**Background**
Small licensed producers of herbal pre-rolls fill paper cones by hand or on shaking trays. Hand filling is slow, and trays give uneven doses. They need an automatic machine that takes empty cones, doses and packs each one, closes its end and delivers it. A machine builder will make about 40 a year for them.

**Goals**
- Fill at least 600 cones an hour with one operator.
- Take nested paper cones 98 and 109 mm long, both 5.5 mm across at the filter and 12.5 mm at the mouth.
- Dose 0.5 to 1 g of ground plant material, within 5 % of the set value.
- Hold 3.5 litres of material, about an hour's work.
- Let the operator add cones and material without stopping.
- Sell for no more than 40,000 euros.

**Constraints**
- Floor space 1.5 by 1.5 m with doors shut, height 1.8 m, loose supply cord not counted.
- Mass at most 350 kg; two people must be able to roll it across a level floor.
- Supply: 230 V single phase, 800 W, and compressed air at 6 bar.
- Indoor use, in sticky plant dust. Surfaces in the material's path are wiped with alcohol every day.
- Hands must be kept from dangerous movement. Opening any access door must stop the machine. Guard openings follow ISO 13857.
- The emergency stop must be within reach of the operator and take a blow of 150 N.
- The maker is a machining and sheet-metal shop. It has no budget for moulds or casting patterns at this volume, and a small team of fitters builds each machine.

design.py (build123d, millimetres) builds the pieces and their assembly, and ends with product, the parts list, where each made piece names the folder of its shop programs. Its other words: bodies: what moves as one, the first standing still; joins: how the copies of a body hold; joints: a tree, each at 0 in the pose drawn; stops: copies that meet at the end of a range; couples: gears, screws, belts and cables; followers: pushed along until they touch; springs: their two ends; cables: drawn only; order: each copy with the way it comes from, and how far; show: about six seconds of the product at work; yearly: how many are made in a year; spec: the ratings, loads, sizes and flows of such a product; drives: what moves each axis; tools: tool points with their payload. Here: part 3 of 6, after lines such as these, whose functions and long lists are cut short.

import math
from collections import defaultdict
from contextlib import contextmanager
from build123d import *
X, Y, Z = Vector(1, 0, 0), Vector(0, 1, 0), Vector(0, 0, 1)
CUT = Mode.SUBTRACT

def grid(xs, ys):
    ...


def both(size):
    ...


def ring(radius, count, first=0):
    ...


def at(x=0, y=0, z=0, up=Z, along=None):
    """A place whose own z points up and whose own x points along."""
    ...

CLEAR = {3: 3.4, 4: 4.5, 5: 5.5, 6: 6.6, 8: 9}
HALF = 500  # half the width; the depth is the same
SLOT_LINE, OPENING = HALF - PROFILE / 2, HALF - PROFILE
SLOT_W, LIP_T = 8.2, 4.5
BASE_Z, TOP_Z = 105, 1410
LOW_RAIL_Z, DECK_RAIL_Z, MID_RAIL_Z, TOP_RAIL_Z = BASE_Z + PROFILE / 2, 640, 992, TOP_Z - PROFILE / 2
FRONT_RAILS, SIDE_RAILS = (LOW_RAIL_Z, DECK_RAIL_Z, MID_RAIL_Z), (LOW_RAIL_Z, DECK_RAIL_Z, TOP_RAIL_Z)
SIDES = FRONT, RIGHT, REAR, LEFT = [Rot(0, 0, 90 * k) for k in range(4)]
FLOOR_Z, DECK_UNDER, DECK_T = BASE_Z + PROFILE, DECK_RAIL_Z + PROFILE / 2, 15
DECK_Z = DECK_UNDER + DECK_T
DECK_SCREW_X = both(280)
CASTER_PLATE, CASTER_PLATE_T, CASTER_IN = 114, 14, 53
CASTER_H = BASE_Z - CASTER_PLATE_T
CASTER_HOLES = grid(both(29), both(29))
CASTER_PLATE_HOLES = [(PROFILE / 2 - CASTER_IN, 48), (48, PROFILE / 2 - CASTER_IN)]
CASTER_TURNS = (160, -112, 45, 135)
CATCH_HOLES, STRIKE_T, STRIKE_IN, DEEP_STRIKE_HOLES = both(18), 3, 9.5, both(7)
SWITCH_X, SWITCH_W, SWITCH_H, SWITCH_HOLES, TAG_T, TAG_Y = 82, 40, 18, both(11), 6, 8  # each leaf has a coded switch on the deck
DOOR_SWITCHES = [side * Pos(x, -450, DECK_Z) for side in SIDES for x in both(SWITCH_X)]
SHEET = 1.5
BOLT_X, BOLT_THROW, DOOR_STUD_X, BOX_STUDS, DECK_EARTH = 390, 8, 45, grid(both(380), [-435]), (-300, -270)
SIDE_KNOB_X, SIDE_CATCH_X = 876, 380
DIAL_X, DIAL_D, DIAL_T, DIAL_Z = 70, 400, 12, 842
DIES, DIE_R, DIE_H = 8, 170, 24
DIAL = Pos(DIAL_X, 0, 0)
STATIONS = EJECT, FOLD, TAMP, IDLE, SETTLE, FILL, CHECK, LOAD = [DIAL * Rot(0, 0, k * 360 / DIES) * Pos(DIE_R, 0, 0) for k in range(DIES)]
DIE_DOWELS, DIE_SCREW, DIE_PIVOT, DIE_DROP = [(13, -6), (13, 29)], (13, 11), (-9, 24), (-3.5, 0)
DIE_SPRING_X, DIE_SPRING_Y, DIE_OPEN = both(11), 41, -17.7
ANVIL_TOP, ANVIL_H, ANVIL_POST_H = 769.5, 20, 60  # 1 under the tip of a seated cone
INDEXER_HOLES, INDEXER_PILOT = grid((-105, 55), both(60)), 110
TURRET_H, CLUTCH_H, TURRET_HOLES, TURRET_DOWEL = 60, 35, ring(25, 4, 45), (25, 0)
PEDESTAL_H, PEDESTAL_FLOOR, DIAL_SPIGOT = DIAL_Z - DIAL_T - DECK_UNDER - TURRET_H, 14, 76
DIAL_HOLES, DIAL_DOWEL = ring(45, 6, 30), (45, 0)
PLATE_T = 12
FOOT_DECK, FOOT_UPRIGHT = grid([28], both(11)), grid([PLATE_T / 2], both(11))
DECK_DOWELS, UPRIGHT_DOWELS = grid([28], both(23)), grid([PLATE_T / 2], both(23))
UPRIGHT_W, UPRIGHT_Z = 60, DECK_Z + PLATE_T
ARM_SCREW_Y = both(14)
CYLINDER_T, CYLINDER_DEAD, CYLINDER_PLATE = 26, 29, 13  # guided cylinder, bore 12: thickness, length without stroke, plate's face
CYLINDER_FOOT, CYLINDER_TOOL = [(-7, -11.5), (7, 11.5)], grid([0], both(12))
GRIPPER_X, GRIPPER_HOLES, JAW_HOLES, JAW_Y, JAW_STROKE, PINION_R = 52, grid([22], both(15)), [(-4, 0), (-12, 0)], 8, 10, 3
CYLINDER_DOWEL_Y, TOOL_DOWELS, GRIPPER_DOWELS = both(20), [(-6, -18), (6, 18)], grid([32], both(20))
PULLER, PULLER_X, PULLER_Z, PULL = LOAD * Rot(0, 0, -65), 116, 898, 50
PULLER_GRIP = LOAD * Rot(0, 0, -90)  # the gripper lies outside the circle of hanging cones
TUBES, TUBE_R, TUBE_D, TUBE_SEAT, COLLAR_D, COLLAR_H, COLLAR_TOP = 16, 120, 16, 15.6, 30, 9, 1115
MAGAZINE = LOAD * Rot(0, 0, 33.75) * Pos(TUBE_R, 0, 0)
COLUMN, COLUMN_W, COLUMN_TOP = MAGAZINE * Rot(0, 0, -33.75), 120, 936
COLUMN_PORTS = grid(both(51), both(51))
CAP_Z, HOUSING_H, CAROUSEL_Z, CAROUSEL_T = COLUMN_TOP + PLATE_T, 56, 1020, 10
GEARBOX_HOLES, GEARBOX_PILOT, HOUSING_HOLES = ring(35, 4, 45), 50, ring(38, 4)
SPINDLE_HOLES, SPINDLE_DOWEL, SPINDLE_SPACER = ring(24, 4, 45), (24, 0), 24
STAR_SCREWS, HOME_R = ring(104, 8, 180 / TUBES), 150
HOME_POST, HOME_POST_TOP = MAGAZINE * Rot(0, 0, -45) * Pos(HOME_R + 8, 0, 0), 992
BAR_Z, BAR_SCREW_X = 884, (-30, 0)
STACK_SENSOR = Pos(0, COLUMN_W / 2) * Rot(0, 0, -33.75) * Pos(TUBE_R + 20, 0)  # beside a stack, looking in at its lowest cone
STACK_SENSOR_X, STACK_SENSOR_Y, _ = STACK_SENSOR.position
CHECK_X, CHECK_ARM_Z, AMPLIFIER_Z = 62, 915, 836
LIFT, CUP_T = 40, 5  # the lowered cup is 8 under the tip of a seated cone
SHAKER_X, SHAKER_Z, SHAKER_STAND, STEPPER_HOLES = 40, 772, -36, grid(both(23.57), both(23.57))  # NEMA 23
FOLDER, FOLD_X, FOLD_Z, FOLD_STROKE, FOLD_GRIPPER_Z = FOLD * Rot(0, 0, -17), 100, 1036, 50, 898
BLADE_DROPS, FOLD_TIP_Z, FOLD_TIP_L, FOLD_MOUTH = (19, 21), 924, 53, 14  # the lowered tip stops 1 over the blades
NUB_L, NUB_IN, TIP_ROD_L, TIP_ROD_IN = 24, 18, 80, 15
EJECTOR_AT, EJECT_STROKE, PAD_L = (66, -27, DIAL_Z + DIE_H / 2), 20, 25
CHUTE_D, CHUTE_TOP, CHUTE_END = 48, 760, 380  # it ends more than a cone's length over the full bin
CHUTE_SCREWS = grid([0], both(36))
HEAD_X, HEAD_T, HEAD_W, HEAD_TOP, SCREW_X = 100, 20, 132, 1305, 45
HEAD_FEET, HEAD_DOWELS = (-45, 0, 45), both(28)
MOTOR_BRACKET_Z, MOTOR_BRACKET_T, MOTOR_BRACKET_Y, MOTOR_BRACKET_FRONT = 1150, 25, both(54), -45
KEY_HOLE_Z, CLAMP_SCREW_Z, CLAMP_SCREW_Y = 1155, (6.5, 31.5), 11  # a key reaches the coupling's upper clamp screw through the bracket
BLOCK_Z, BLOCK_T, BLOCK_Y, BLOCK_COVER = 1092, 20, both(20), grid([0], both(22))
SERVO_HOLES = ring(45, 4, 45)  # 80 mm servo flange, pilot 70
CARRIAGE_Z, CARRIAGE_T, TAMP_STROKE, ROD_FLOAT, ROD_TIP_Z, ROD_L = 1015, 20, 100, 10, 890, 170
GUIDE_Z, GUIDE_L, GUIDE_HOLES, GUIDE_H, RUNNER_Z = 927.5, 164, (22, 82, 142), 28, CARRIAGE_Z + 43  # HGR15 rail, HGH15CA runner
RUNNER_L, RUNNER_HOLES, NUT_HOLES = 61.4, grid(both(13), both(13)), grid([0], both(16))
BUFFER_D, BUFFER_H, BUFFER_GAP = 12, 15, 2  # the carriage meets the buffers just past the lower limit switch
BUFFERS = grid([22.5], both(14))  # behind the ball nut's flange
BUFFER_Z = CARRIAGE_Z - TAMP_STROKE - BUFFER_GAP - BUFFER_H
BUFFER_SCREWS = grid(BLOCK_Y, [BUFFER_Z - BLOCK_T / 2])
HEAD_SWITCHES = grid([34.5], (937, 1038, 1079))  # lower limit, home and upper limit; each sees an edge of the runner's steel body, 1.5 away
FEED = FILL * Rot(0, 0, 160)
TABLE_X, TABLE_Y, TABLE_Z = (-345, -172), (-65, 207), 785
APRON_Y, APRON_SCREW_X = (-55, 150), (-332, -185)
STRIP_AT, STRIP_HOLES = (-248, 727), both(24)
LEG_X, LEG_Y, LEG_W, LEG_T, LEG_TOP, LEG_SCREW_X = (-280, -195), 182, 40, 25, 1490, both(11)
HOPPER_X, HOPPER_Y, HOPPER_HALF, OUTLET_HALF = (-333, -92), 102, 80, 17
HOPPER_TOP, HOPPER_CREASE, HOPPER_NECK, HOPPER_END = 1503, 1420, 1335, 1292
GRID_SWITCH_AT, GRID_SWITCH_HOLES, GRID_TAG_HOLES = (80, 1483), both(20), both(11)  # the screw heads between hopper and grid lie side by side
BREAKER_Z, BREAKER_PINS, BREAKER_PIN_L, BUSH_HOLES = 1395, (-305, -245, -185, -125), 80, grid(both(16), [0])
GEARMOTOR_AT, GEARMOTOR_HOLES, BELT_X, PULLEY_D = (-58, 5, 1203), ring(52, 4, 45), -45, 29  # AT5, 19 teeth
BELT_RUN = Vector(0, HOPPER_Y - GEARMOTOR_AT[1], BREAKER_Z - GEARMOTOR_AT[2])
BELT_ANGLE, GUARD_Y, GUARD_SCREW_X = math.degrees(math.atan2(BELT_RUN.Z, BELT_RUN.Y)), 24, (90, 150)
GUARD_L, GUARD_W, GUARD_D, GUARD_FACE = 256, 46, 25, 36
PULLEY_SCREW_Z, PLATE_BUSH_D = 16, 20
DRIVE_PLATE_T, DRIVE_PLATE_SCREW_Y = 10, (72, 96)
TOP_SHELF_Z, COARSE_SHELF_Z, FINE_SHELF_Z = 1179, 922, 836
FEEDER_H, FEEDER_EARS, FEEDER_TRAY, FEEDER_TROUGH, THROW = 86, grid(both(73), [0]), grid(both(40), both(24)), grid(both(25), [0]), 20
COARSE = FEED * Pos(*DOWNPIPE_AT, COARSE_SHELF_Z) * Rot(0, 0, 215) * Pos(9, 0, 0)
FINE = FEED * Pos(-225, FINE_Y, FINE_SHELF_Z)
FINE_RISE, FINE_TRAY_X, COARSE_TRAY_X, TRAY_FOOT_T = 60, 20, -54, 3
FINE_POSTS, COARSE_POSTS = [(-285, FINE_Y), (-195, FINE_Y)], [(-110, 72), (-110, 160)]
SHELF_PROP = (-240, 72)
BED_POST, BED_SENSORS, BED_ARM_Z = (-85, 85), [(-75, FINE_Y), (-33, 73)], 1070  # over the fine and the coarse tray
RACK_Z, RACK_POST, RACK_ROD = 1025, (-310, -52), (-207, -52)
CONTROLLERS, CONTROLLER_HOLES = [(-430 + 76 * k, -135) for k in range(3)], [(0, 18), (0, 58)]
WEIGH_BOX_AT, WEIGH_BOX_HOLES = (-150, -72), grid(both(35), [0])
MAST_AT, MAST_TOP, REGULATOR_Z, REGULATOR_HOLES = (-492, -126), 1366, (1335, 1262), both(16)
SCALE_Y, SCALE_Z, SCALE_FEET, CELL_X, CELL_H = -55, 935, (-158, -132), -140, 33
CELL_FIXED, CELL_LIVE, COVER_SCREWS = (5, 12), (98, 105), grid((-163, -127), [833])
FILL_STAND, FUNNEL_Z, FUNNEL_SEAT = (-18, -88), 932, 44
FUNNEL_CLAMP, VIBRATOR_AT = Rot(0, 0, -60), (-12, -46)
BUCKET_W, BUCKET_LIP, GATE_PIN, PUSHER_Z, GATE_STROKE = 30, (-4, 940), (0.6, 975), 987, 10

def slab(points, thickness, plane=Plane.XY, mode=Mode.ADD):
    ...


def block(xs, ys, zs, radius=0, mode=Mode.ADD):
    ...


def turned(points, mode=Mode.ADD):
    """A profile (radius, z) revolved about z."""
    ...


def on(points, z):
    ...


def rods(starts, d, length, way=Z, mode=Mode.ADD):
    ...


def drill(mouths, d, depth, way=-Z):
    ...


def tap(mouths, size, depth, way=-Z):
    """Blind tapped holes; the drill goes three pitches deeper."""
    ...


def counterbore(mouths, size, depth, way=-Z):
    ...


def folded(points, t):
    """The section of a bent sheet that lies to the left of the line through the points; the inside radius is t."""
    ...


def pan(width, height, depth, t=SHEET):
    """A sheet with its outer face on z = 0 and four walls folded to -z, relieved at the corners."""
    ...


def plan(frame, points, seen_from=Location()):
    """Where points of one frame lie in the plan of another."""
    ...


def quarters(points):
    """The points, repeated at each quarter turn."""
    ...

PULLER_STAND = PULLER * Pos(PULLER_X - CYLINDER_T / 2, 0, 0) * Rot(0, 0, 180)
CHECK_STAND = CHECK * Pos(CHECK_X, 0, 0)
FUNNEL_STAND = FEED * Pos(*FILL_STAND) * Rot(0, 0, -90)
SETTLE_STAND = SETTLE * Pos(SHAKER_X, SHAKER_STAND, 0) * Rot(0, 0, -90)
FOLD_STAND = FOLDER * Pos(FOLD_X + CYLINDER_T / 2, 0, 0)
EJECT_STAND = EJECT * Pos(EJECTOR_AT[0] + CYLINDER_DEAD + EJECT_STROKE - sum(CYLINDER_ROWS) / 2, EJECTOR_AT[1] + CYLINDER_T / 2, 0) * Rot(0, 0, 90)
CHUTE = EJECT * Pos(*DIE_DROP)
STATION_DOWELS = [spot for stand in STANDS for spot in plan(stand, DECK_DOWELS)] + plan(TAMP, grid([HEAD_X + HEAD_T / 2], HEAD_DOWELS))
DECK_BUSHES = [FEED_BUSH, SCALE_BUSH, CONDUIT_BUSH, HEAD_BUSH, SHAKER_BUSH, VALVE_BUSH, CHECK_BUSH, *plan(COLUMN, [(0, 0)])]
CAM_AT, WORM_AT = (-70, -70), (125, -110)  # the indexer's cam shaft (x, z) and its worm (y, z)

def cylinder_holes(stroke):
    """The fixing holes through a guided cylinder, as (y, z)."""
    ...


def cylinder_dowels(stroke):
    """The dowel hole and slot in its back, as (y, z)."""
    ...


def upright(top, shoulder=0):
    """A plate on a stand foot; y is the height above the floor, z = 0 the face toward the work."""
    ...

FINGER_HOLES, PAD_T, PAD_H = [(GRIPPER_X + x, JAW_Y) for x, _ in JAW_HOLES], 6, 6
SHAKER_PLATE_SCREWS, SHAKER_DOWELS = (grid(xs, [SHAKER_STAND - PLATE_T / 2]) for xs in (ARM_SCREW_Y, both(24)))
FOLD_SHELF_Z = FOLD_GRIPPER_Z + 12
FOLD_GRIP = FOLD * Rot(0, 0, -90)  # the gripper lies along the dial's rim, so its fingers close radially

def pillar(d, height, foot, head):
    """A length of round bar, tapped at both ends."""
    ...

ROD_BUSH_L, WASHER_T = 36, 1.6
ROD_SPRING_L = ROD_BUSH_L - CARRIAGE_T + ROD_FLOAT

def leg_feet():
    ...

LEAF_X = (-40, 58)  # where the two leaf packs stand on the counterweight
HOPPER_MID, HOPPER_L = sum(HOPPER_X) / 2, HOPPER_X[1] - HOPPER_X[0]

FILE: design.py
BELT_LINE = Rot(0, 0, BELT_ANGLE)
GUARD = BELT_LINE * Pos(BELT_RUN.length / 2, GUARD_Y + SHEET - GUARD_W / 2, GUARD_FACE)


def make_drive_plate():
    """Carries the gearmotor beside the top shelf; its arm holds the breaker shaft at the belt's centre distance, and the belt guard."""
    _, y, z = GEARMOTOR_AT
    foot = TOP_SHELF_Z - z
    with BuildPart() as part:
        slab([(-45, -45, 4), (50, -45, 4), (50, foot, 4.5), (104, foot), (104, foot + 24, 4), *[(*p, r) for p, r in zip(plan(BELT_LINE, [(62, -17), (235, -17), (235, GUARD_Y), (38.5, GUARD_Y)]), (6, 3, 3, 6))],
              (-45, 45, 4)], DRIVE_PLATE_T)
        drill([(BELT_RUN.Y, BELT_RUN.Z, DRIVE_PLATE_T)], PLATE_BUSH_D, DRIVE_PLATE_T)
        block((BELT_RUN.Y - 7, BELT_RUN.Y + 7), (BELT_RUN.Z, BELT_RUN.Z + 60), (0, DRIVE_PLATE_T), mode=CUT)  # the shaft drops in through this slot
        drill([(0, 0, DRIVE_PLATE_T)], 34.2, DRIVE_PLATE_T)
        counterbore(on(GEARMOTOR_HOLES, DRIVE_PLATE_T), 5, DRIVE_PLATE_T)
        tap([(v - y, foot, DRIVE_PLATE_T / 2) for v in DRIVE_PLATE_SCREW_Y], 5, 11, Y)
        tap(on(plan(BELT_LINE, grid(GUARD_SCREW_X, [GUARD_Y])), DRIVE_PLATE_T / 2), 4, 11, -Plane(BELT_LINE).y_dir)
    return part.part


def make_breaker_gearhead():
    with BuildPart() as part:
        block(both(45), both(45), (-42, 0), 6)
        rods([(0, 0, 0)], 34, 4)
        drill([(0, 0, 4)], 12.1, 14)
        drill([(0, 0, -10)], 50.2, 20)
        drill(on(GEARMOTOR_HOLES, 0), 5, 14)
    return part.part


def make_breaker_motor():
    with BuildPart() as part:
        block(both(45), both(45), (-52, -42), 6)
        rods([(0, 0, -52)], 89, 82, -Z)
        block(both(24), (-64, -38), (-122, -58), 3)
    return part.part


def make_breaker_motor_cap():
    with BuildPart() as part:
        turned([(0, -152), (18, -152), (20, -148), (44.5, -146, 5), (44.5, -134), (0, -134)])
    return part.part


def make_gearhead_shaft():
    with BuildPart() as part:
        rods([(0, 0, -29.9)], 50, 19.8)
        rods([(0, 0, -11)], 12, 43)
        block((-7, -5.5), both(6), (14, 32), mode=CUT)
    return part.part


def make_pulley():
    r = PULLEY_D / 2
    with BuildPart() as part:
        turned([(6, 0), (r + 2, 0), (r + 2, 1), (r, 1), (r, 12), (r + 2, 12), (r + 2, 13), (11, 13), (11, 19), (6, 19)])
        drill([(0, 0, PULLEY_SCREW_Z)], 4, 12, -X)
    return part.part


def make_belt():
    with BuildPart() as part:
        with BuildSketch(Plane.XY.offset(1.5)), Locations((BELT_RUN.length / 2, 0)):
            SlotCenterToCenter(BELT_RUN.length, PULLEY_D + 3)
            SlotCenterToCenter(BELT_RUN.length, PULLEY_D, mode=CUT)
        extrude(amount=10)
    return part.part


def make_belt_guard():
    """A pan over belt and pulleys; the drive plate shuts its back, and its upper wall reaches on to the hopper."""
    top, middle = GUARD_W / 2, BELT_RUN.length / 2
    with BuildPart() as part:
        pan(GUARD_L, GUARD_W, GUARD_D)
        block((-40, GUARD_L / 2 - SHEET - 0.2), (top - SHEET, top), (-68, -GUARD_D))
        drill([(x - middle, top, DRIVE_PLATE_T / 2 - GUARD_FACE) for x in GUARD_SCREW_X], CLEAR[4], SHEET, -Y)
    return part.part


def make_rack_post():
    height = RACK_Z - PLATE_T - TABLE_Z
    with BuildPart() as part:
        block(both(15), both(10), (0, height))
        tap([(0, 0, 0)], 6, 15, Z)
        tap([(0, 0, height)], 6, 15)
    return part.part


def make_rack_rod():
    with BuildPart() as part:
        pillar(14, RACK_Z - PLATE_T - TABLE_Z, 6, 6)
    return part.part


def rack_holes():
    return [spot for place in CONTROLLERS for spot in plan(Pos(*place), CONTROLLER_HOLES)] + plan(Pos(*WEIGH_BOX_AT), WEIGH_BOX_HOLES)


def make_controller_rack():
    with BuildPart() as part:
        slab([(-505, -137, 3), (-235, -137, 8), (-205, -104, 8), (-92, -104, 4), (-92, -40, 4), (-465, -40, 8), (-505, -112, 8)], PLATE_T, Plane.XY.offset(-PLATE_T))
        counterbore(on([RACK_POST, RACK_ROD], 0), 6, PLATE_T)
        drill(on(rack_holes(), 0), CLEAR[4], PLATE_T)
        drill([(*MAST_AT, 0)], CLEAR[6], PLATE_T)
    return part.part


def make_controller():
    """y is up and z = 0 the front; the heat sink is on the left."""
    with BuildPart() as part:
        block(both(37), (0, 123), (-95, 0), 2)
        for z in range(-85, -10, 12):
            block((-37, -31), (0, 123), (z, z + 6), mode=CUT)
        block(both(37), (0, 35), (-3, 0), mode=CUT)
        drill([(x, 0, -y) for x, y in CONTROLLER_HOLES], 4, 10, Y)
    return part.part


def make_controller_keypad():
    with BuildPart() as part:
        block(both(32), (44, 103), (0, 1.5), 3)
        block((-2, 29), (79, 93), (0, 1.5), mode=CUT)
        rods(on(grid((-21, -7, 7, 21), [53]), 1.5), 8, 1)
    return part.part


def make_controller_display():
    with BuildPart() as part:
        block((-2, 29), (79, 93), (0, 1.2))
    return part.part


def make_controller_switch():
    with BuildPart() as part:
        block((-29, -7), (14, 29), (-3, 4), 3)
    return part.part


def make_controller_socket():
    with BuildPart() as part:
        rods([(21, 20, -3)], 18, 9)
        rods([(21, 20, 6)], 14, 12)
        rods([(21, 20, 12)], 10, 20, -Y)
    return part.part


def make_controller_plug():
    with BuildPart() as part:
        block((-27, -7), (110, 145), (0, 10), 2)
    return part.part


def make_weighing_amplifier():
    with BuildPart() as part:
        block(both(55), both(29), (0, 76), 4)
        block(both(57), both(31), (76, 86), 5)
        rods([(x, -29, 52) for x in (-36, 0, 36)], 15, 8, -Y)
        drill(on(WEIGH_BOX_HOLES, 0), 4, 10, Z)
    return part.part


def make_regulator_mast():
    with BuildPart() as part:
        block(both(10), both(10), (RACK_Z, MAST_TOP))
        tap([(0, 0, RACK_Z)], 6, 16, Z)
        tap([(10, 0, z + dz) for z, dz in grid(REGULATOR_Z, REGULATOR_HOLES)], 4, 10, -X)
    return part.part


def make_grip_regulator():
    with BuildPart() as part:
        block(both(10), both(22), (0, 4), 3)
        block(both(12), both(11), (4, 32), 3)
        rods([(-12, 0, 19)], 26, 16, -X)
        drill(on(grid([0], REGULATOR_HOLES), 4), CLEAR[4], 4)
    return part.part


# ---------------------------------------------------------------- scale and funnel

def make_scale_post():
    """Stands on the deck, clear of the feeders; its arm lies 0.5 under the cell as the overload stop."""
    left, right, step = SCALE_FEET[0] - 12, SCALE_FEET[1] + 12, CELL_X + 18
    with BuildPart() as part:
        slab([(left, DECK_Z), (right, DECK_Z), (right, SCALE_Z - 20, 10), (CELL_X + 104, SCALE_Z - 14), (CELL_X + 104, SCALE_Z - 0.5), (step + 8, SCALE_Z - 0.5), (step, SCALE_Z), (left, SCALE_Z)],
             20, Plane.XY.offset(-10))
        tap([(x, DECK_Z, 0) for x in SCALE_FEET], 6, 14, Y)
        tap([(CELL_X + x, SCALE_Z, 0) for x in CELL_FIXED], 3, 9, -Y)
        tap(on(COVER_SCREWS, 10), 4, 11)
    return part.part


def make_load_cell():
    with BuildPart() as part:
        block((0, 110), both(5), (0, CELL_H))
        drill([(x, -5, CELL_H / 2) for x in (38, 72)], 28, 10, Y)
        block((38, 72), both(5), (10, CELL_H - 10), mode=CUT)
        drill(on(grid(CELL_FIXED, [0]), CELL_H), CLEAR[3], CELL_H)
        drill(on(grid(CELL_LIVE, [0]), CELL_H), 3, 8)
    return part.part


def make_draught_cover():
    left, top = SCALE_FEET[0] - 12, SCALE_Z + CELL_H + 8
    with BuildPart() as part:
        slab(folded([(12, top), (-11, top), (-11, SCALE_Z + 5)], 1), 112, Plane.YZ.offset(left))
        block((left, left + 52), (-11, -10), (COVER_SCREWS[0][1] - 8, SCALE_Z + 5))
        drill([(x, -11, z) for x, z in COVER_SCREWS], CLEAR[4], 1, Y)
    return part.part


def make_bucket_hanger():
    y, side = SCALE_Y, -BUCKET_W / 2
    with BuildPart() as part:
        slab([(-48, y - 6, 2), (-22, y - 6, 2), (-22, 10, 1), (side, 10), (side, 20), (-34, 20, 2), (-34, y + 6, 2), (-48, y + 6, 2)], SHEET)
        drill([(CELL_X + x, y, SHEET) for x in CELL_LIVE], CLEAR[3], SHEET)
    return part.part


BUCKET = Pos(0, *BUCKET_LIP) * Rot(45, 0, 0)  # its floor slopes down to the gate


def make_bucket():
    w = BUCKET_W / 2
    pin = (BUCKET.inverse() * Pos(-w, *GATE_PIN)).position
    with BuildPart() as part:
        slab(folded([(-w, 30), (-w, 0), (w, 0), (w, 30)], 1), 54, Plane.XZ.offset(-54))
        slab([(0, 0), (54, 0), (54, 7), (32, 25.5), (23.5, 25.5), (0, 2)], BUCKET_W, Plane.YZ.offset(-w), Mode.INTERSECT)
        block(both(w - 2), (-0.9, 0), (0, 1))  # the lip, on which the gate shuts
        drill([tuple(pin)], 3.2, BUCKET_W, X)
    return part.part

def make_bucket_gate():
    """Hangs in front of its pin, so its weight shuts it; the plunger pushes the tail above the pin."""
    w = BUCKET_W / 2 + 2.2
    with BuildPart() as part:
        slab(folded([(-w, 5), (-w, -7), (w, -7), (w, 5)], 1), 10, Plane.XY.offset(-5))
        block(both(BUCKET_W / 2), (-7, -6), (-36, -5))
        block(both(5), (-7, -6), (5, 19))
        drill([(-w, 0, 0)], 3.2, 2 * w, X)
    return part.part


def make_funnel_upright():
    with BuildPart() as part:
        upright(PUSHER_Z + 14, shoulder=30)
        drill(on(grid(ARM_SCREW_Y, [FUNNEL_Z - PLATE_T / 2]), PLATE_T), CLEAR[5], PLATE_T)
        drill([(-FILL_STAND[0], PUSHER_Z, PLATE_T)], 8, PLATE_T)
    return part.part


def make_funnel_arm():
    """A fork: with its thumb screw backed off, the funnel slides out sideways under the bucket."""
    (x, y), r = FILL_STAND, FUNNEL_SEAT / 2 + 0.1
    heel, toe = plan(FUNNEL_CLAMP, [(36, -15), (36, 9)])
    with BuildPart() as part:
        slab([(x - 22, y), (x + 30, y), (*heel, 6), (*toe, 2), (toe[0], 29), (-29, 29, 20), (-29, y + 21, 6), (x - 22, y + 21)], PLATE_T, Plane.XY.offset(-PLATE_T))
        drill([(0, 0, 0)], 2 * r, PLATE_T)
        block((0, 40), both(r), (-PLATE_T, 0), mode=CUT)
        drill(on(plan(FUNNEL_CLAMP, [(36, 0)]), -4), 4, 16, -Plane(FUNNEL_CLAMP).x_dir)
        drill([(*VIBRATOR_AT, 0)], 5, PLATE_T)
        tap([(x + dx, y, -PLATE_T / 2) for dx in ARM_SCREW_Y], 5, 15, Y)
    return part.part


def make_funnel():
    """A bell leads the lifted cone's rim into a socket under the throat; a 98 mm cone enters it by 4, a 109 mm cone by 15."""
    r, throat, socket = FUNNEL_SEAT / 2, 10.5 / 2, 13 / 2
    with BuildPart() as part:
        turned([(9.5, -46), (10.5, -46), (10.5, -22), (r, -8), (r, 0), (r + 3, 0), (r + 3, 2), (r - 1, 2), (throat, -21), (throat, -22), (socket, -22), (socket, -40)])
    return part.part


def make_vibrator():
    with BuildPart() as part:
        turned([(0, -10), (2.5, -10), (2.5, 0), (12.5, 0), (12.5, 26, 2), (0, 26), (0, 24), (1.03, 24), (1.03, 22), (10, 22), (10, 4), (1.03, 4), (1.03, 2), (0, 2)])
    return part.part


def make_vibrator_rotor():
    with BuildPart() as part:
        rods([(0, 0, 2.05)], 2, 21.9)
        rods([(0, 0, 11)], 14, 10)
        rods([(3, 0, 5)], 12, 5)  # eccentric weight
    return part.part


def make_gate_cylinder():
    with BuildPart() as part:
        turned([(0, -52), (6, -52), (6, 0), (4, 0), (4, 12), (2.03, 12), (2.03, -14), (5.03, -14), (5.03, -20 - GATE_STROKE), (0, -20 - GATE_STROKE)])
    return part.part


def make_gate_piston():
    with BuildPart() as part:
        turned([(0, -20 - GATE_STROKE), (5, -20 - GATE_STROKE), (5, -14 - GATE_STROKE), (2, -14 - GATE_STROKE), (2, 40), (0, 40)])
    return part.part


def make_gate_plunger():
    with BuildPart() as part:
        rods([(0, 0, 0)], 8, 56.7)
        tap([(0, 0, 0)], 4, 10, Z)
    return part.part


# ---------------------------------------------------------------- fitting: every copy's place, body and step

places, bodies = defaultdict(list), defaultdict(list, frame=[])
order, joins, joints, stops, couples, followers, springs, drives = [], [], [], [], [], [], [], []
# Studs, set screws, and the screws on feeders, shaker and air units go in with thread locker; thumb screws go in dry.
benches = [order]


def spot(frame, x=0, y=0, z=0):
    return [round(v, 4) for v in (frame * Pos(x, y, z)).position]


def toward(frame, way):
    return [round(v, 6) for v in (frame * Pos(way)).position - frame.position]


def copy(piece, place, body):
    places[piece].append(place)
    bodies[body].append(f"{piece}-{len(places[piece])}")
    return bodies[body][-1]


def fit(piece, place, way=Z, travel=60, body="frame", spots=((0, 0, 0),), **joined):
    """Puts a copy at each spot of the place; they come from its own direction way. weld=name and the like join them."""
    names = [copy(piece, place * Pos(*p), body) for p in spots]
    benches[-1].append({"put": names, "from": toward(place, way), "travel": travel})
    for how, others in joined.items():
        joins.extend([name, other, how] for name in names for other in ([others] if isinstance(others, str) else others))
    return names[0] if len(names) == 1 else names


def unit(place, parts, way=Z, travel=60):
    """Puts the parts (piece, body) or (piece, body, offset) of one bought unit together."""
    names = [copy(piece, place * offset[0] if offset else place, body) for piece, body, *offset in parts]
    benches[-1].append({"put": names, "from": toward(place, way), "travel": travel})
    return names


def screws(kind, size, length, frame, heads, up=Z, body="frame", travel=8):
    names = [copy(f"{kind} screw M{size}x{length}", frame * at(*head, up), body) for head in heads]
    benches[-1].append({"put": names, "from": toward(frame, up), "travel": length + travel})
    return names


def dowels(size, frame, mouths, piece, up=Z, body="frame"):
    """Pins pressed half way into a piece."""
    kind, length = {3: ("Small dowel", 10), 6: ("Dowel", 16)}[size]
    names = [copy(kind, frame * at(*mouth, up) * Pos(0, 0, -length / 2), body) for mouth in mouths]
    benches[-1].append({"put": names, "from": toward(frame, up), "travel": length})
    joins.extend([name, piece, "press"] for name in names)


def comes_by(*moves):
    """The last step takes several straight moves, given from its place outward."""
    benches[-1][-1] = {"put": benches[-1][-1]["put"], "path": [list(move) for move in moves]}


def hammer_nuts(size, frame, spots, across=X):
    """Each drops into its slot and takes a quarter turn."""
    for x, y in spots:
        place = frame * at(x, y, 0, Z, across)
        fit(f"Hammer nut M{size}", place, travel=12)
        benches[-1][-1]["turn"] = {"at": spot(place), "axis": toward(place, Z), "angle": 90}


@contextmanager
def bench(name, frame=Location(), way=Z, travel=200):
    """What is fitted inside is built aside, and then goes in as one."""
    benches.append([])
    yield
    steps = benches.pop()
    benches[-1] += [{"group": name, "steps": steps}, {"put": ["@" + name], "from": toward(frame, way), "travel": travel}]


def joint(name, kind, frame, way=Z, span=None, parent="frame", **more):
    """The moving body has the joint's name."""
    joints.append({"name": name, "type": kind, "on": parent, "moves": name, "at": spot(frame), "axis": toward(frame, way), **({"range": list(span)} if span else {}), **more})


def drive(name, by, rated, peak, speed, **more):
    drives.append({"joint": name, "by": list(by), "rated": rated, "peak": peak, "speed": speed, **more})


WORLD = Location()
RAIL_HEIGHTS = [FRONT_RAILS, SIDE_RAILS, SIDE_RAILS, SIDE_RAILS]
rails, side_catches = {}, {}


def rail_screws(side, end, heights):
    screws("Button", 8, 20, side, [(end * (OPENING + LIP_T), -SLOT_LINE, z) for z in heights], X * end)


def fit_rail(k, z):
    rails[k, z] = fit("Rail", SIDES[k] * at(-OPENING, -SLOT_LINE, z, X), -X)


def fit_base():
    for k, post in enumerate(("Left post", "Right post", "Rear post", "Rear post")):
        fit(post, SIDES[k] * Pos(-SLOT_LINE, -SLOT_LINE, BASE_Z), -Y)
        if k:
            rail_screws(SIDES[k - 1], 1, SIDE_RAILS[:2])
        for z in SIDE_RAILS[:2]:
            fit_rail(k, z)
        rail_screws(SIDES[k], -1, SIDE_RAILS[:2])
    rail_screws(LEFT, 1, SIDE_RAILS[:2])
    for k, (side, turn) in enumerate(zip(SIDES, CASTER_TURNS)):
        corner = side * Pos(CASTER_IN - HALF, CASTER_IN - HALF, 0)
        for hole, across in zip(CASTER_PLATE_HOLES, (X, Y)):
            hammer_nuts(6, corner * at(*hole, BASE_Z, -Z), [(0, 0)], across)
        with bench(f"caster {k + 1}", way=-Z):
            fit("Caster plate", corner * Pos(0, 0, CASTER_H))
            swivel = Rot(0, 0, turn - 90 * k)  # the machine stands on the lowered feet; swivel, wheel and foot have no joints
            unit(corner, [("Caster top", "frame"), *[(f"Caster {part}", "frame", swivel) for part in ("body", "wheel", "foot", "adjuster")]], -Z)
            for x, y in CASTER_HOLES:
                fit("Lock nut M6", corner * at(x, y, CASTER_H - 6, -Z, Vector(x, y).normalized()), X, 30)
            screws("Flat", 6, 30, corner, on(CASTER_HOLES, BASE_Z))
        screws("Cap", 6, 18, corner, on(CASTER_PLATE_HOLES, CASTER_H + 6.5), -Z)
    for side, hand in ((RIGHT, 1), (LEFT, -1)):
        side_catches[hand] = fit_catch("Door catch", catch_place(side, hand * SIDE_CATCH_X, DECK_RAIL_Z), CATCH_HOLES)
    for side in SIDES:
        hammer_nuts(6, side * Pos(0, -SLOT_LINE, DECK_UNDER), grid(DECK_SCREW_X, [0]), Y)
    deck = fit("Deck", Pos(0, 0, DECK_UNDER), travel=800)
    screws("Cap", 6, 18, WORLD, on(quarters(grid(DECK_SCREW_X, [-SLOT_LINE])), DECK_Z - 6.5))
    fit("Deck bush", WORLD, spots=on(DECK_BUSHES[-1:], DECK_Z), snap=deck)
    dowels(6, WORLD, on(STATION_DOWELS, DECK_Z), deck)
    for switch in DOOR_SWITCHES:
        fit("Door switch", switch)
        screws("Cap", 4, 30, switch, on(grid(SWITCH_HOLES, [0]), SWITCH_H))
    screws("Button", 5, 10, WORLD, [(*DECK_EARTH, DECK_UNDER)], -Z, travel=60)


def fit_cylinder(name, piece, place, stroke, rated, speed, way=X, dowelled_to=None):
    """A guided cylinder of 12 bore gives 68 N out and 51 N back at 6 bar."""
    if dowelled_to:
        dowels(3, place, [(-CYLINDER_T / 2, y, z) for y, z in cylinder_dowels(stroke)], dowelled_to, X)
    pair = unit(place, [(f"{piece} cylinder", "frame"), (f"{piece} piston", name)], way)
    joint(name, "slide", place, Z, (0, stroke))
    stops.extend({"joint": name, "at": end, "between": pair} for end in (0, stroke))
    drive(name, pair, rated, 68, speed)
    if way == X:
        screws("Cap", 4, 35, place, [(CYLINDER_T / 2, y, z) for y, z in cylinder_holes(stroke)], X)


def fit_gripper(name, frame, parent, rated, flip=Location()):
    """The frame's origin is on the cone's axis, level with the gripper's middle."""
    second, third, place = f"{name} mate", f"{name} pinion", frame * Pos(GRIPPER_X, 0, 0)
    body, jaw, mate, pinion = unit(place, [("Gripper", parent, flip), ("Gripper jaw", name, Pos(0, JAW_Y + JAW_STROKE, 0)),
                                           ("Gripper jaw", second, at(0, -JAW_Y - JAW_STROKE, 0, -Z)), ("Gripper pinion", third)], -Z, 20)
    for moving, part, way in ((name, jaw, -Y), (second, mate, Y)):
        joint(moving, "slide", place, way, (0, JAW_STROKE), parent)
        stops.extend({"joint": moving, "at": end, "between": [part, body]} for end in (0, JAW_STROKE))
    joint(third, "hinge", place * Pos(12, 0, 0), X, None, parent)
    couples.append({"follows": third, "drive": name, "ratio": math.degrees(1 / PINION_R), "between": [pinion, jaw], "unit": True})
    couples.append({"follows": second, "drive": third, "ratio": math.radians(PINION_R), "between": [mate, pinion], "unit": True})
    drive(name, (body, jaw), rated, 48, 50)


@contextmanager
def stand(name, frame, piece, sideways=None):
    """A foot and its upright; the station is built on them at the bench, set on the deck's two dowels and screwed down."""
    with bench(name, frame):
        foot = fit("Stand foot", frame * Pos(0, 0, DECK_Z))
        dowels(6, frame, on(UPRIGHT_DOWELS, UPRIGHT_Z), foot)
        plate = fit(piece, frame * at(up=X), Y)
        screws("Cap", 5, 16, frame, on(FOOT_UPRIGHT, DECK_Z + 5.5), -Z)
        yield plate
    if sideways:
        comes_by(Z * 12, toward(frame, sideways * 200))
    screws("Cap", 6, 25, frame, on(FOOT_DECK, UPRIGHT_Z))


def fit_lift():
    top = FILL * Pos(0, 0, DECK_Z + CYLINDER_DEAD + LIFT)
    fit_cylinder("cone lift", "Lift", top, LIFT, 50, 100, Z)
    screws("Cap", 5, 22, FILL, on(CYLINDER_FOOT, DECK_UNDER), -Z, travel=60)
    fit("Cone cup", top * Pos(0, 0, CYLINDER_PLATE), body="cone lift")
    screws("Flat", 4, 12, top, on(CYLINDER_TOOL, CYLINDER_PLATE + CUP_T), body="cone lift")


def fit_shaker():
    motor = SETTLE * Pos(SHAKER_X, 0, SHAKER_Z)
    with stand("shaker stand", SETTLE_STAND, "Settle upright"):
        with bench("shaker plate", travel=60):
            dowels(3, motor, on(SHAKER_DOWELS, 0), fit("Shaker plate", motor), -Z)
        screws("Cap", 4, 16, motor, on(SHAKER_PLATE_SCREWS, 8))
        pair = unit(motor, [("Shaker motor", "frame"), ("Shaker rotor", "shaker")], -Z)
        screws("Cap", 4, 12, motor, on(STEPPER_HOLES, -5), -Z)
        fit("Shaker wheel", motor * Pos(0, 0, 14), body="shaker")
        screws("Set", 4, 10, motor, [(13.5, 0, 20)], X, "shaker")
    joint("shaker", "hinge", motor)
    drive("shaker", pair, 0.6, 1.2, 3600)


def fit_anvils():
    top, under = DECK_Z + ANVIL_POST_H, ANVIL_TOP - ANVIL_H
    for station in (TAMP, FOLD):
        fit("Anvil post", station * Pos(0, 0, DECK_Z))
        screws("Cap", 6, 25, station, [(0, 0, DECK_UNDER)], -Z, travel=60)
        screws("Set", 6, 40, station, [(0, 0, under + 10)])
        fit("Nut M6", station * Pos(0, 0, top))
        fit("Nut M6", station * at(0, 0, under, -Z), -Z)
        fit("Anvil", station * Pos(0, 0, under))


def fit_chute():
    with bench("chute", travel=420):
        tube = fit("Chute", CHUTE * Pos(0, 0, CHUTE_END))
        fit("Chute flange", CHUTE * Pos(0, 0, DECK_Z), travel=100, weld=tube)
    screws("Cap", 5, 16, CHUTE, on(CHUTE_SCREWS, DECK_Z + 3))


def fit_dial():
    base, turret_z, under = DIAL * Pos(0, 0, DECK_UNDER), DECK_UNDER + TURRET_H, DIAL_Z - DIAL_T
    _, turret, cam, _, motor, rotor = unit(base, [("Indexer housing", "frame"), ("Indexer turret", "dial"), ("Indexer cam shaft", "dial cam"),
                                                  ("Worm reducer", "frame"), ("Dial motor", "frame"), ("Dial rotor", "dial rotor")], -Z, 135)
    screws("Cap", 8, 30, DIAL, on(INDEXER_HOLES, DECK_Z))
    joint("dial", "hinge", base, -Z)
    joint("dial cam", "hinge", base * Pos(CAM_AT[0], 0, CAM_AT[1]), Y)
    joint("dial rotor", "hinge", base * Pos(-200, *WORM_AT), X)
    # The cam moves the dial one stop a turn and locks it during the dwell; the ratio is the mean
    couples.append({"follows": "dial cam", "drive": "dial", "ratio": DIES, "between": [cam, turret], "unit": True})
    couples.append({"follows": "dial rotor", "drive": "dial cam", "ratio": 30, "between": [rotor, cam], "unit": True})
    drive("dial", (motor, rotor), 40, 80, 45, brake=True)  # the overload clutch lets go at 10 N m, which is 60 N at the dies
    with bench("pedestal"):
        pedestal = fit("Pedestal", DIAL * Pos(0, 0, turret_z), body="dial")
        fit("Diamond pin", DIAL * at(*TURRET_DOWEL, turret_z, -Z), body="dial", press=pedestal)  # its relief points at the turret's spigot
    screws("Cap", 6, 25, DIAL, on(TURRET_HOLES, turret_z + PEDESTAL_FLOOR), body="dial")
    fit("Dowel", DIAL * Pos(*DIAL_DOWEL, under - 8), body="dial", press=pedestal)
    dial = fit("Dial", DIAL * Pos(0, 0, under), body="dial")
    screws("Cap", 6, 25, DIAL, on(DIAL_HOLES, DIAL_Z), body="dial")
    for k, station in enumerate(STATIONS, 1):
        die, name = station * Pos(0, 0, DIAL_Z), f"die jaw {k}"
        fit("Dowel", die, body="dial", spots=on(DIE_DOWELS, -8), press=dial)
        fixed = fit("Die block", die, body="dial")
        screws("Cap", 5, 30, die, [(*DIE_SCREW, DIE_H - 5.5)], body="dial")
        spring = fit("Die spring", die * at(DIE_SPRING_X[0], DIE_SPRING_Y, DIE_H / 2, X), -Z, 20, "dial")
        jaw = fit("Die jaw", die, -X, 45, name)
        fit("Jaw pivot", die * Pos(*DIE_PIVOT, 20), body="dial")
        joint(name, "hinge", die * Pos(*DIE_PIVOT, 10), Z, (DIE_OPEN, 0), "dial")
        stops.append({"joint": name, "at": 0, "between": [jaw, fixed]})
        springs.append({"copy": spring, "from": [name, spot(die, DIE_SPRING_X[0], DIE_SPRING_Y, DIE_H / 2)], "to": ["dial", spot(die, DIE_SPRING_X[1], DIE_SPRING_Y, DIE_H / 2)]})
        followers.append({"joint": name, "between": [jaw, "Eject pad-1"], "toward": 1})


def fit_puller():
    top, piston = PULLER_Z + CYLINDER_PLATE, PULLER * Pos(PULLER_X, 0, 0)
    grip, gripper = PULLER_GRIP * Pos(0, 0, top - 12), PULLER_GRIP * Pos(GRIPPER_X, 0, 0)
    with stand("puller stand", PULLER_STAND, "Puller upright", -X) as plate:
        fit_cylinder("puller", "Puller", piston * Pos(0, 0, PULLER_Z), PULL, 50, 200, dowelled_to=plate)
        with bench("gripper bracket", travel=60):
            bracket = fit("Gripper bracket", PULLER_GRIP * Pos(0, 0, top), body="puller")
            dowels(3, WORLD, on(plan(piston, TOOL_DOWELS) + plan(gripper, GRIPPER_DOWELS), top), bracket, -Z, "puller")
        screws("Cap", 4, 16, piston, on(CYLINDER_TOOL, top + 8), body="puller")
        fit_gripper("puller jaw", grip, "puller", 10)  # two rubber pads hold 12 N or more; the star's petals drag 2 N
        screws("Cap", 4, 16, gripper, on(GRIPPER_HOLES, top + 8), body="puller")
        for side, body in ((1, "puller jaw"), (-1, "puller jaw mate")):
            place = grip * at(0, side * JAW_STROKE, -9, Z * side)
            finger = fit("Puller finger", place, Z * -side, body=body)
            screws("Cap", 3, 12, grip, [(x, side * (y + JAW_STROKE), -12) for x, y in FINGER_HOLES], -Z, body)
            fit("Finger pad", place, -Y, 8, body, glue=finger)


def fit_check():
    fit("Deck bush", WORLD, spots=on(DECK_BUSHES[:-1], DECK_Z), snap="Deck-1")
    with stand("check stand", CHECK_STAND, "Check upright"):
        fit("Check arm", CHECK * Pos(0, 0, CHECK_ARM_Z))
        screws("Cap", 4, 16, CHECK_STAND, on(grid([PLATE_T / 2], ARM_SCREW_Y), CHECK_ARM_Z + 8))
        fit("Cone sensor", CHECK * Pos(0, 0, CHECK_ARM_Z - 20))
        fit("Sensor nut", CHECK * Pos(0, 0, CHECK_ARM_Z + 8))
        fit("Sensor amplifier", CHECK_STAND * at(PLATE_T, 0, AMPLIFIER_Z, X))
        screws("Cap", 4, 20, CHECK_STAND, [(PLATE_T + 12, 0, AMPLIFIER_Z)], X)


def float_joint(name, parent, frame, bush, ends, spring, span):
    """A rod that slides up through its bush against a spring, between two ends."""
    joint(name, "slide", frame * Pos(0, 0, span[1]), Z, (0, ROD_FLOAT), parent)
    stops.extend({"joint": name, "at": travel, "between": [end, bush]} for travel, end in zip((0, ROD_FLOAT), ends))
    springs.append({"copy": spring, "from": [name, spot(frame, z=span[0])], "to": [parent, spot(frame, z=span[1])]})


def fit_rod_collar(place, way, travel, body):
    collar = fit("Rod collar", place, way, travel, body)
    screws("Set", 4, 4, place, [(-7, 0, 4)], -X, body)
    return collar


def fit_folder():
    grip, piston = FOLD_GRIP * Pos(0, 0, FOLD_GRIPPER_Z), FOLDER * at(FOLD_X, 0, FOLD_Z, -Z, -X)
    arm_z, tip_top = FOLD_Z - CYLINDER_PLATE - PLATE_T, FOLD_TIP_Z + FOLD_TIP_L
    with stand("fold stand", FOLD_STAND, "Fold upright") as plate:
        fit_cylinder("fold tip", "Fold", piston, FOLD_STROKE, 40, 100, dowelled_to=plate)
        with bench("fold arm", way=-Z, travel=60):
            arm = fit("Fold arm", FOLDER * Pos(0, 0, arm_z), body="fold tip")
            dowels(3, piston, on(TOOL_DOWELS, CYLINDER_PLATE), arm, -Z, "fold tip")
            bush = fit("Rod bush", FOLDER * Pos(0, 0, arm_z + PLATE_T), body="fold tip", press=arm)
        screws("Cap", 4, 20, piston, on(CYLINDER_TOOL, CYLINDER_PLATE + PLATE_T), body="fold tip")
        with bench("crown tool", way=-Z, travel=80):  # its spring presses the crown with 5 to 10 N, at most 1 N m on the cylinder's guide
            tip = fit("Fold tip", FOLDER * Pos(0, 0, FOLD_TIP_Z), body="tip float")
            fit("Tip nub", FOLDER * Pos(0, 0, FOLD_TIP_Z + NUB_IN - NUB_L), -Z, body="tip float", press=tip)
            fit("Tip rod", FOLDER * Pos(0, 0, tip_top - TIP_ROD_IN), body="tip float", press=tip)
            spring = fit("Fold spring", FOLDER * Pos(0, 0, tip_top), travel=80, body="fold tip")
        collar = fit_rod_collar(FOLDER * Pos(0, 0, arm_z + PLATE_T + 2), Z, 30, "tip float")
        with bench("fold shelf", FOLDER, -Y, 60):
            dowels(3, grip * Pos(GRIPPER_X, 0, 0), on(GRIPPER_DOWELS, 12), fit("Fold shelf", FOLDER * Pos(0, 0, FOLD_SHELF_Z)), -Z)
        screws("Cap", 5, 25, FOLD_STAND, [(PLATE_T, y, FOLD_SHELF_Z + PLATE_T / 2) for y in ARM_SCREW_Y], X)
        fit_gripper("fold finger", grip, "frame", 20, Rot(180, 0, 0))
        screws("Cap", 4, 20, grip * Pos(GRIPPER_X, 0, 0), on(GRIPPER_HOLES, 12 + PLATE_T))
        for side, piece, body in ((1, "Outer fold finger", "fold finger"), (-1, "Inner fold finger", "fold finger mate")):
            fit(piece, grip * Pos(0, side * JAW_STROKE, -6), -Z, body=body)
            screws("Cap", 3, 8, grip, [(x, side * (y + JAW_STROKE), -6 - SHEET) for x, y in FINGER_HOLES], -Z, body)
    float_joint("tip float", "fold tip", FOLD, bush, (collar, tip), spring, (tip_top, arm_z))


def fit_ejector():
    place = EJECT * at(*EJECTOR_AT, -X, -Y)
    with stand("eject stand", EJECT_STAND, "Eject upright"):
        fit_cylinder("ejector", "Eject", place, EJECT_STROKE, 40, 70)
        screws("Set", 5, 16, place, [(0, 0, CYLINDER_PLATE + 8)], body="ejector")
        fit("Eject pad", place * Pos(0, 0, CYLINDER_PLATE), body="ejector")


HEAD_FACE = TAMP * at(HEAD_X, 0, 0, -X, -Y)
HEAD_SCREW = TAMP * Pos(SCREW_X, 0, 0)
SERVO_Z = MOTOR_BRACKET_Z + MOTOR_BRACKET_T


def fit_head():
    shoulder, deck = BLOCK_Z + BLOCK_T - 14, CARRIAGE_Z + CARRIAGE_T
    with bench("head"):
        fit("Head plate", HEAD_FACE)
        fit("Guide rail", HEAD_FACE * Pos(0, GUIDE_Z, 0))
        screws("Cap", 4, 20, HEAD_FACE, [(0, GUIDE_Z + y, 9.7) for y in GUIDE_HOLES])
        fit("Guide runner", HEAD_FACE * Pos(0, RUNNER_Z, 0), Y, 290, "tamper")
        fit("Buffer block", HEAD_SCREW * Pos(0, 0, BUFFER_Z), -X)
        screws("Cap", 6, 30, HEAD_FACE, on(BUFFER_SCREWS, -HEAD_T), -Z)
        fit("Buffer", HEAD_SCREW, spots=on(BUFFERS, BUFFER_Z))
        fit("Limit switch", HEAD_FACE, spots=on(HEAD_SWITCHES, 0))
        screws("Cap", 4, 16, HEAD_FACE, on(HEAD_SWITCHES, 8))
        with bench("screw drive", TAMP, -X):
            screw, nut = unit(HEAD_SCREW, [("Ball screw", "tamp screw", Pos(0, 0, shoulder)), ("Ball nut", "tamper", Pos(0, 0, CARRIAGE_Z))])
            carriage = fit("Carriage", TAMP * Pos(0, 0, CARRIAGE_Z), travel=130, body="tamper")
            screws("Cap", 4, 20, HEAD_SCREW, on(NUT_HOLES, CARRIAGE_Z - 10), -Z, "tamper")
            fit("Bearing block", HEAD_SCREW * Pos(0, 0, BLOCK_Z))
            for z in (shoulder, shoulder + 7):
                unit(HEAD_SCREW * Pos(0, 0, z), [("Screw bearing inner", "tamp screw"), ("Screw bearing outer", "frame")])
            fit("Bearing nut", HEAD_SCREW * Pos(0, 0, shoulder + 14), body="tamp screw")
            fit("Bearing cover", HEAD_SCREW * Pos(0, 0, BLOCK_Z + BLOCK_T))
            screws("Button", 4, 10, HEAD_SCREW, on(BLOCK_COVER, BLOCK_Z + BLOCK_T + 3))
        screws("Cap", 6, 30, HEAD_FACE, on(grid(BLOCK_Y, [BLOCK_Z + BLOCK_T / 2]), -HEAD_T), -Z)
        screws("Cap", 4, 14, HEAD_FACE * Pos(0, RUNNER_Z, 0), on(RUNNER_HOLES, GUIDE_H + 10), body="tamper")
        facing = Rot(0, 0, math.degrees(math.asin(CLAMP_SCREW_Y / 40)))  # its clamp screw points at the key hole
        coupling = fit("Coupling", HEAD_SCREW * facing * Pos(0, 0, KEY_HOLE_Z - CLAMP_SCREW_Z[1]), body="tamp screw", clamp=screw)
        fit("Motor bracket", HEAD_SCREW * Pos(0, 0, MOTOR_BRACKET_Z), travel=170)
        screws("Cap", 6, 30, HEAD_FACE, on(grid(MOTOR_BRACKET_Y, [MOTOR_BRACKET_Z + MOTOR_BRACKET_T / 2]), -HEAD_T), -Z)
        servo = unit(HEAD_SCREW * Pos(0, 0, SERVO_Z), [("Servo motor", "frame"), ("Servo rotor", "tamp screw")], travel=170)
        joins.append([coupling, servo[1], "clamp"])
        screws("Cap", 5, 20, HEAD_SCREW, on(SERVO_HOLES, SERVO_Z + 8))
        screws("Button", 6, 12, HEAD_SCREW, [(MOTOR_BRACKET_FRONT, y, MOTOR_BRACKET_Z + MOTOR_BRACKET_T / 2) for y in MOTOR_BRACKET_Y], -X)
        bush = fit("Rod bush", TAMP * Pos(0, 0, deck), body="tamper", press=carriage)
        fit("Tamp rod", TAMP * Pos(0, 0, ROD_TIP_Z), -Z, body="rod float")
        upper = fit_rod_collar(TAMP * Pos(0, 0, deck + 2), Z, 30, "rod float")
        seat_z = CARRIAGE_Z - ROD_SPRING_L
        spring = fit("Tamp spring", TAMP * Pos(0, 0, seat_z), -Z, 150, "tamper")
        lower = fit("Seat washer", TAMP * Pos(0, 0, seat_z - WASHER_T), -Z, 130, "rod float")
        fit_rod_collar(TAMP * Pos(0, 0, seat_z - WASHER_T - 8), -Z, 130, "rod float")
    screws("Cap", 8, 30, TAMP, on(grid([HEAD_X + HEAD_T / 2], HEAD_FEET), DECK_UNDER), -Z, travel=60)
    joint("tamper", "slide", HEAD_SCREW * Pos(0, 0, CARRIAGE_Z), -Z, (0, TAMP_STROKE + BUFFER_GAP))
    joint("tamp screw", "hinge", HEAD_SCREW * Pos(0, 0, shoulder))
    float_joint("rod float", "tamper", TAMP, bush, (upper, lower), spring, (seat_z, CARRIAGE_Z))
    couples.append({"follows": "tamp screw", "drive": "tamper", "ratio": 360 / 5, "between": [screw, nut], "unit": True})
    drive("tamper", servo, 700, 2100, 150, brake=True)  # 0.64 N m on a lead of 5; the spring passes 5 to 20 N to the fill, and the servo drive trips at 150 N


def fit_magazine():
    top, housing_top = MAGAZINE * Pos(0, 0, CAROUSEL_Z), CAP_Z + HOUSING_H
    fit("Column", COLUMN)
    screws("Cap", 8, 30, COLUMN, on(COLUMN_PORTS, DECK_UNDER), -Z, travel=60)
    bar = COLUMN * Pos(0, -COLUMN_W / 2, BAR_Z)
    fit("Sensor bar", bar, -Y, 20)
    screws("Cap", 4, 30, bar, [(x, -20, 0) for x in BAR_SCREW_X], -Y)
    fit("Stack sensor", bar * STACK_SENSOR * at(0, 0, 72, -Z), -Z, 110)
    fit("Sensor nut", bar * Pos(STACK_SENSOR_X, STACK_SENSOR_Y, 6), travel=80)
    fit("Home post", HOME_POST * Pos(0, 0, DECK_Z))
    screws("Cap", 6, 25, HOME_POST, [(0, 0, DECK_UNDER)], -Z, travel=60)
    fit("Proximity switch", HOME_POST * Pos(0, 0, HOME_POST_TOP))
    screws("Cap", 4, 16, HOME_POST, [(0, 0, HOME_POST_TOP + 8)])
    with bench("magazine drive"):
        fit("Column cap", COLUMN * Pos(0, 0, COLUMN_TOP))
        _, motor, rotor, carrier = unit(COLUMN * Pos(0, 0, COLUMN_TOP), [("Magazine gearbox", "frame"), ("Magazine motor", "frame"), ("Magazine rotor", "magazine rotor"),
                                                                        ("Planet carrier", "magazine", COLUMN.inverse() * MAGAZINE)], -Z)
        screws("Cap", 5, 16, COLUMN, on(GEARBOX_HOLES, CAP_Z - 5.5))
    screws("Cap", 8, 25, COLUMN, on(COLUMN_PORTS, CAP_Z))
    fit("Spindle housing", COLUMN * Pos(0, 0, CAP_Z))
    with bench("spindle"):
        spindle = fit("Spindle", top, body="magazine")
        fit("Dowel", top * Pos(*SPINDLE_DOWEL, -8), body="magazine", press=spindle)  # pressed with the bare flange on an anvil
        fit("Spindle cover", COLUMN * Pos(0, 0, housing_top), -Z)
        for z in (housing_top - 12, housing_top - 24 - SPINDLE_SPACER):
            inner, _ = unit(COLUMN * Pos(0, 0, z), [("Spindle bearing inner", "magazine"), ("Spindle bearing outer", "frame")], -Z)
            joins.append([inner, spindle, "press"])
            if z == housing_top - 12:
                fit("Inner spacer", COLUMN * Pos(0, 0, z - SPINDLE_SPACER), -Z, body="magazine")
                fit("Outer spacer", COLUMN * Pos(0, 0, z - SPINDLE_SPACER), -Z)
    screws("Cap", 6, 70, COLUMN, on(HOUSING_HOLES, housing_top + 3))
    with bench("carousel"):
        plate = fit("Carousel", top, body="magazine")
        tubes = fit("Stack tube", top, body="magazine", spots=on(ring(TUBE_R, TUBES), 0), press=plate)
        collars = fit("Tube collar", MAGAZINE, body="magazine", spots=on(ring(TUBE_R, TUBES), COLLAR_TOP - COLLAR_H))
        joins.extend([collar, tube, "press"] for collar, tube in zip(collars, tubes))
        fit("Star ring", top * Pos(0, 0, -1), -Z, body="magazine")
        fit("Clamp ring", top * Pos(0, 0, -1 - SHEET), -Z, body="magazine")
        screws("Button", 4, 10, top, on(STAR_SCREWS, -1 - SHEET), -Z, "magazine")
    screws("Cap", 5, 20, top, on(SPINDLE_HOLES, CAROUSEL_T), body="magazine")
    joint("magazine", "hinge", top)
    joint("magazine rotor", "hinge", COLUMN * Pos(0, 0, COLUMN_TOP - 90))
    couples.append({"follows": "magazine rotor", "drive": "magazine", "ratio": 10, "between": [rotor, carrier], "unit": True})
    drive("magazine", (motor, rotor), 3, 8, 45)


def fit_feeder(name, place):
    base, _, _, top = unit(place, [("Feeder base", "frame"), *[("Feeder leaf", "frame", Pos(x, 0, 0)) for x in LEAF_X], ("Feeder top", name)])
    screws("Cap", 6, 16, place, on(FEEDER_EARS, 6))
    # The top swings on its leaf springs
    joint(name, "slide", place * Pos(0, 0, FEEDER_H - 6) * Rot(0, -THROW, 0), X, both(0.4))
    drive(name, (base, top), 60, 120, 250)
    return place * Pos(0, 0, FEEDER_H)


VIBRATOR = FEED * at(*VIBRATOR_AT, FUNNEL_Z - PLATE_T, -Z)

def fit_scale():
    cell, hanger_z, gate = FEED * Pos(CELL_X, SCALE_Y, SCALE_Z), SCALE_Z + CELL_H, FEED * Pos(0, *GATE_PIN)
    pusher = FEED * at(0, FILL_STAND[1] - PLATE_T, PUSHER_Z, Y)
    with stand("funnel stand", FUNNEL_STAND, "Funnel upright"):
        fit("Funnel arm", FEED * Pos(0, 0, FUNNEL_Z), Y)
        screws("Cap", 5, 25, FUNNEL_STAND, [(PLATE_T, y, FUNNEL_Z - PLATE_T / 2) for y in ARM_SCREW_Y], X)
        shaking = unit(VIBRATOR, [("Vibrator", "frame"), ("Vibrator rotor", "vibrator")])
        pair = unit(pusher, [("Gate cylinder", "frame"), ("Gate piston", "gate pusher")], -Z)
        fit("Nut M4", pusher * Pos(0, 0, 28.8), travel=20, body="gate pusher")
        plunger = fit("Gate plunger", pusher * Pos(0, 0, 32), body="gate pusher")
    joint("gate pusher", "slide", pusher, Z, (0, GATE_STROKE))
    stops.extend({"joint": "gate pusher", "at": end, "between": pair} for end in (0, GATE_STROKE))
    drive("gate pusher", pair, 12, 47, 50)
    joint("vibrator", "hinge", VIBRATOR)
    drive("vibrator", shaking, 0.003, 0.01, 30000)  # shakes the dose through the funnel's throat, and rests while the bucket weighs
    fit("Scale post", FEED * at(0, SCALE_Y, 0, -Y), Y)
    screws("Cap", 6, 25, FEED, on(grid(SCALE_FEET, [SCALE_Y]), DECK_UNDER), -Z, travel=60)
    fit("Load cell", cell)
    screws("Cap", 3, 40, cell, on(grid(CELL_FIXED, [0]), CELL_H))
    with bench("bucket"):
        bucket = fit("Bucket", FEED * BUCKET)
        fit("Bucket hanger", FEED * Pos(0, 0, hanger_z), -X, weld=bucket)
        flap = fit("Bucket gate", gate, -Y, body="bucket gate")
        screws("Cap", 3, 40, gate, [(-BUCKET_W / 2 - 2.4, 0, 0)], -X)
        fit("Lock nut M3", gate * at(BUCKET_W / 2 + 2.4, 0, 0, X))
    screws("Cap", 3, 8, cell, on(grid(CELL_LIVE, [0]), CELL_H + SHEET))
    joint("bucket gate", "hinge", gate, -X, (0, 45))
    stops.append({"joint": "bucket gate", "at": 0, "between": [flap, bucket]})
    followers.append({"joint": "bucket gate", "between": [flap, plunger], "toward": -1})
    fit("Draught cover", FEED * Pos(0, SCALE_Y, 0), -Y, 30)
    screws("Button", 4, 10, FEED, [(x, SCALE_Y - 11, z) for x, z in COVER_SCREWS], -Y)
    fit("Funnel", FEED * Pos(0, 0, FUNNEL_Z), X, 70)
    fit("Funnel thumb screw", FEED * FUNNEL_CLAMP * at(FUNNEL_SEAT / 2 + 16, 0, FUNNEL_Z - 4, X), travel=25)


STRIP = FEED * at(STRIP_AT[0], APRON_Y[0] - PLATE_T / 2, STRIP_AT[1], -Y)


def fit_feed_table():
    under = TABLE_Z - PLATE_T
    with bench("feed table"):
        fit("Feed table", FEED * Pos(0, 0, TABLE_Z))
        fit("Hopper leg", FEED, spots=on(grid(LEG_X, [LEG_Y]), 0))
        for piece, place in (("Shelf prop", SHELF_PROP), ("Rack post", RACK_POST), ("Rack rod", RACK_ROD)):
            fit(piece, FEED * Pos(*place, TABLE_Z))
        screws("Cap", 6, 25, FEED, on([*leg_feet(), SHELF_PROP], under), -Z)
        screws("Flat", 6, 25, FEED, on([RACK_POST, RACK_ROD], under), -Z)
        fit("Fine post", FEED, spots=on(FINE_POSTS, TABLE_Z))
        fit("Fine shelf", FEED * Pos(0, 0, FINE_SHELF_Z))
        screws("Cap", 6, 60, FEED, on(FINE_POSTS, under), -Z)
        for y in APRON_Y:
            fit("Feed apron", FEED * at(0, y, 0, -Y), -Y)
        screws("Cap", 6, 16, FEED, on(grid(APRON_SCREW_X, APRON_Y), TABLE_Z - 6.5))
        fit("Feeder terminals", STRIP)
        screws("Cap", 4, 12, STRIP, on(grid([0], STRIP_HOLES), 4))
    screws("Cap", 6, 25, FEED, on(grid(APRON_SCREW_X, APRON_Y), DECK_UNDER), -Z, travel=60)


def fit_tray(place, body, support):
    tray = fit("Tray", place, body=body, weld=support)
    fit("Tray end", place * at(up=X), -Z, body=body, weld=tray)


def fit_trays():
    top = fit_feeder("fine feeder", FINE)
    with bench("fine tray"):
        foot = fit("Tray foot", top, body="fine feeder")
        web = fit("Tray web", top * at(0, 0, TRAY_FOOT_T, -Y), Y, body="fine feeder", weld=foot)
        fit_tray(top * Pos(FINE_TRAY_X, 0, TRAY_FOOT_T + FINE_RISE), "fine feeder", web)
    screws("Cap", 4, 12, top, on(FEEDER_TRAY, TRAY_FOOT_T), body="fine feeder")
    fit("Coarse post", FEED, spots=on(COARSE_POSTS, DECK_Z))
    screws("Cap", 8, 30, FEED, on(COARSE_POSTS, DECK_UNDER), -Z, travel=60)
    fit("Coarse shelf", FEED * Pos(0, 0, COARSE_SHELF_Z))
    screws("Cap", 8, 25, FEED, on(COARSE_POSTS, COARSE_SHELF_Z))
    top = fit_feeder("coarse feeder", COARSE)
    with bench("coarse tray"):
        foot = fit("Tray foot", top, body="coarse feeder")
        fit_tray(top * Pos(COARSE_TRAY_X, 0, TRAY_FOOT_T), "coarse feeder", foot)
    screws("Cap", 4, 12, top, on(FEEDER_TRAY, TRAY_FOOT_T), body="coarse feeder")
    fit("Bed post", FEED * Pos(*BED_POST, COARSE_SHELF_Z))
    screws("Cap", 6, 25, FEED, [(*BED_POST, COARSE_SHELF_Z - PLATE_T)], -Z)
    fit("Bed arm", FEED * Pos(0, 0, BED_ARM_Z))
    screws("Cap", 6, 20, FEED, [(*BED_POST, BED_ARM_Z + 8)])
    fit("Bed sensor", FEED, spots=on(BED_SENSORS, BED_ARM_Z - 20))
    fit("Sensor nut", FEED, spots=on(BED_SENSORS, BED_ARM_Z + 8))


GEARMOTOR = FEED * at(*GEARMOTOR_AT, X)
BREAKER = FEED * at(0, HOPPER_Y, BREAKER_Z, X)
HOPPER = FEED * Pos(HOPPER_MID, HOPPER_Y, 0)
LID = HOPPER * Pos(0, 0, HOPPER_TOP + 1)
GRID_SWITCH = HOPPER * at(GRID_SWITCH_AT[0], HOPPER_HALF, GRID_SWITCH_AT[1], Y)
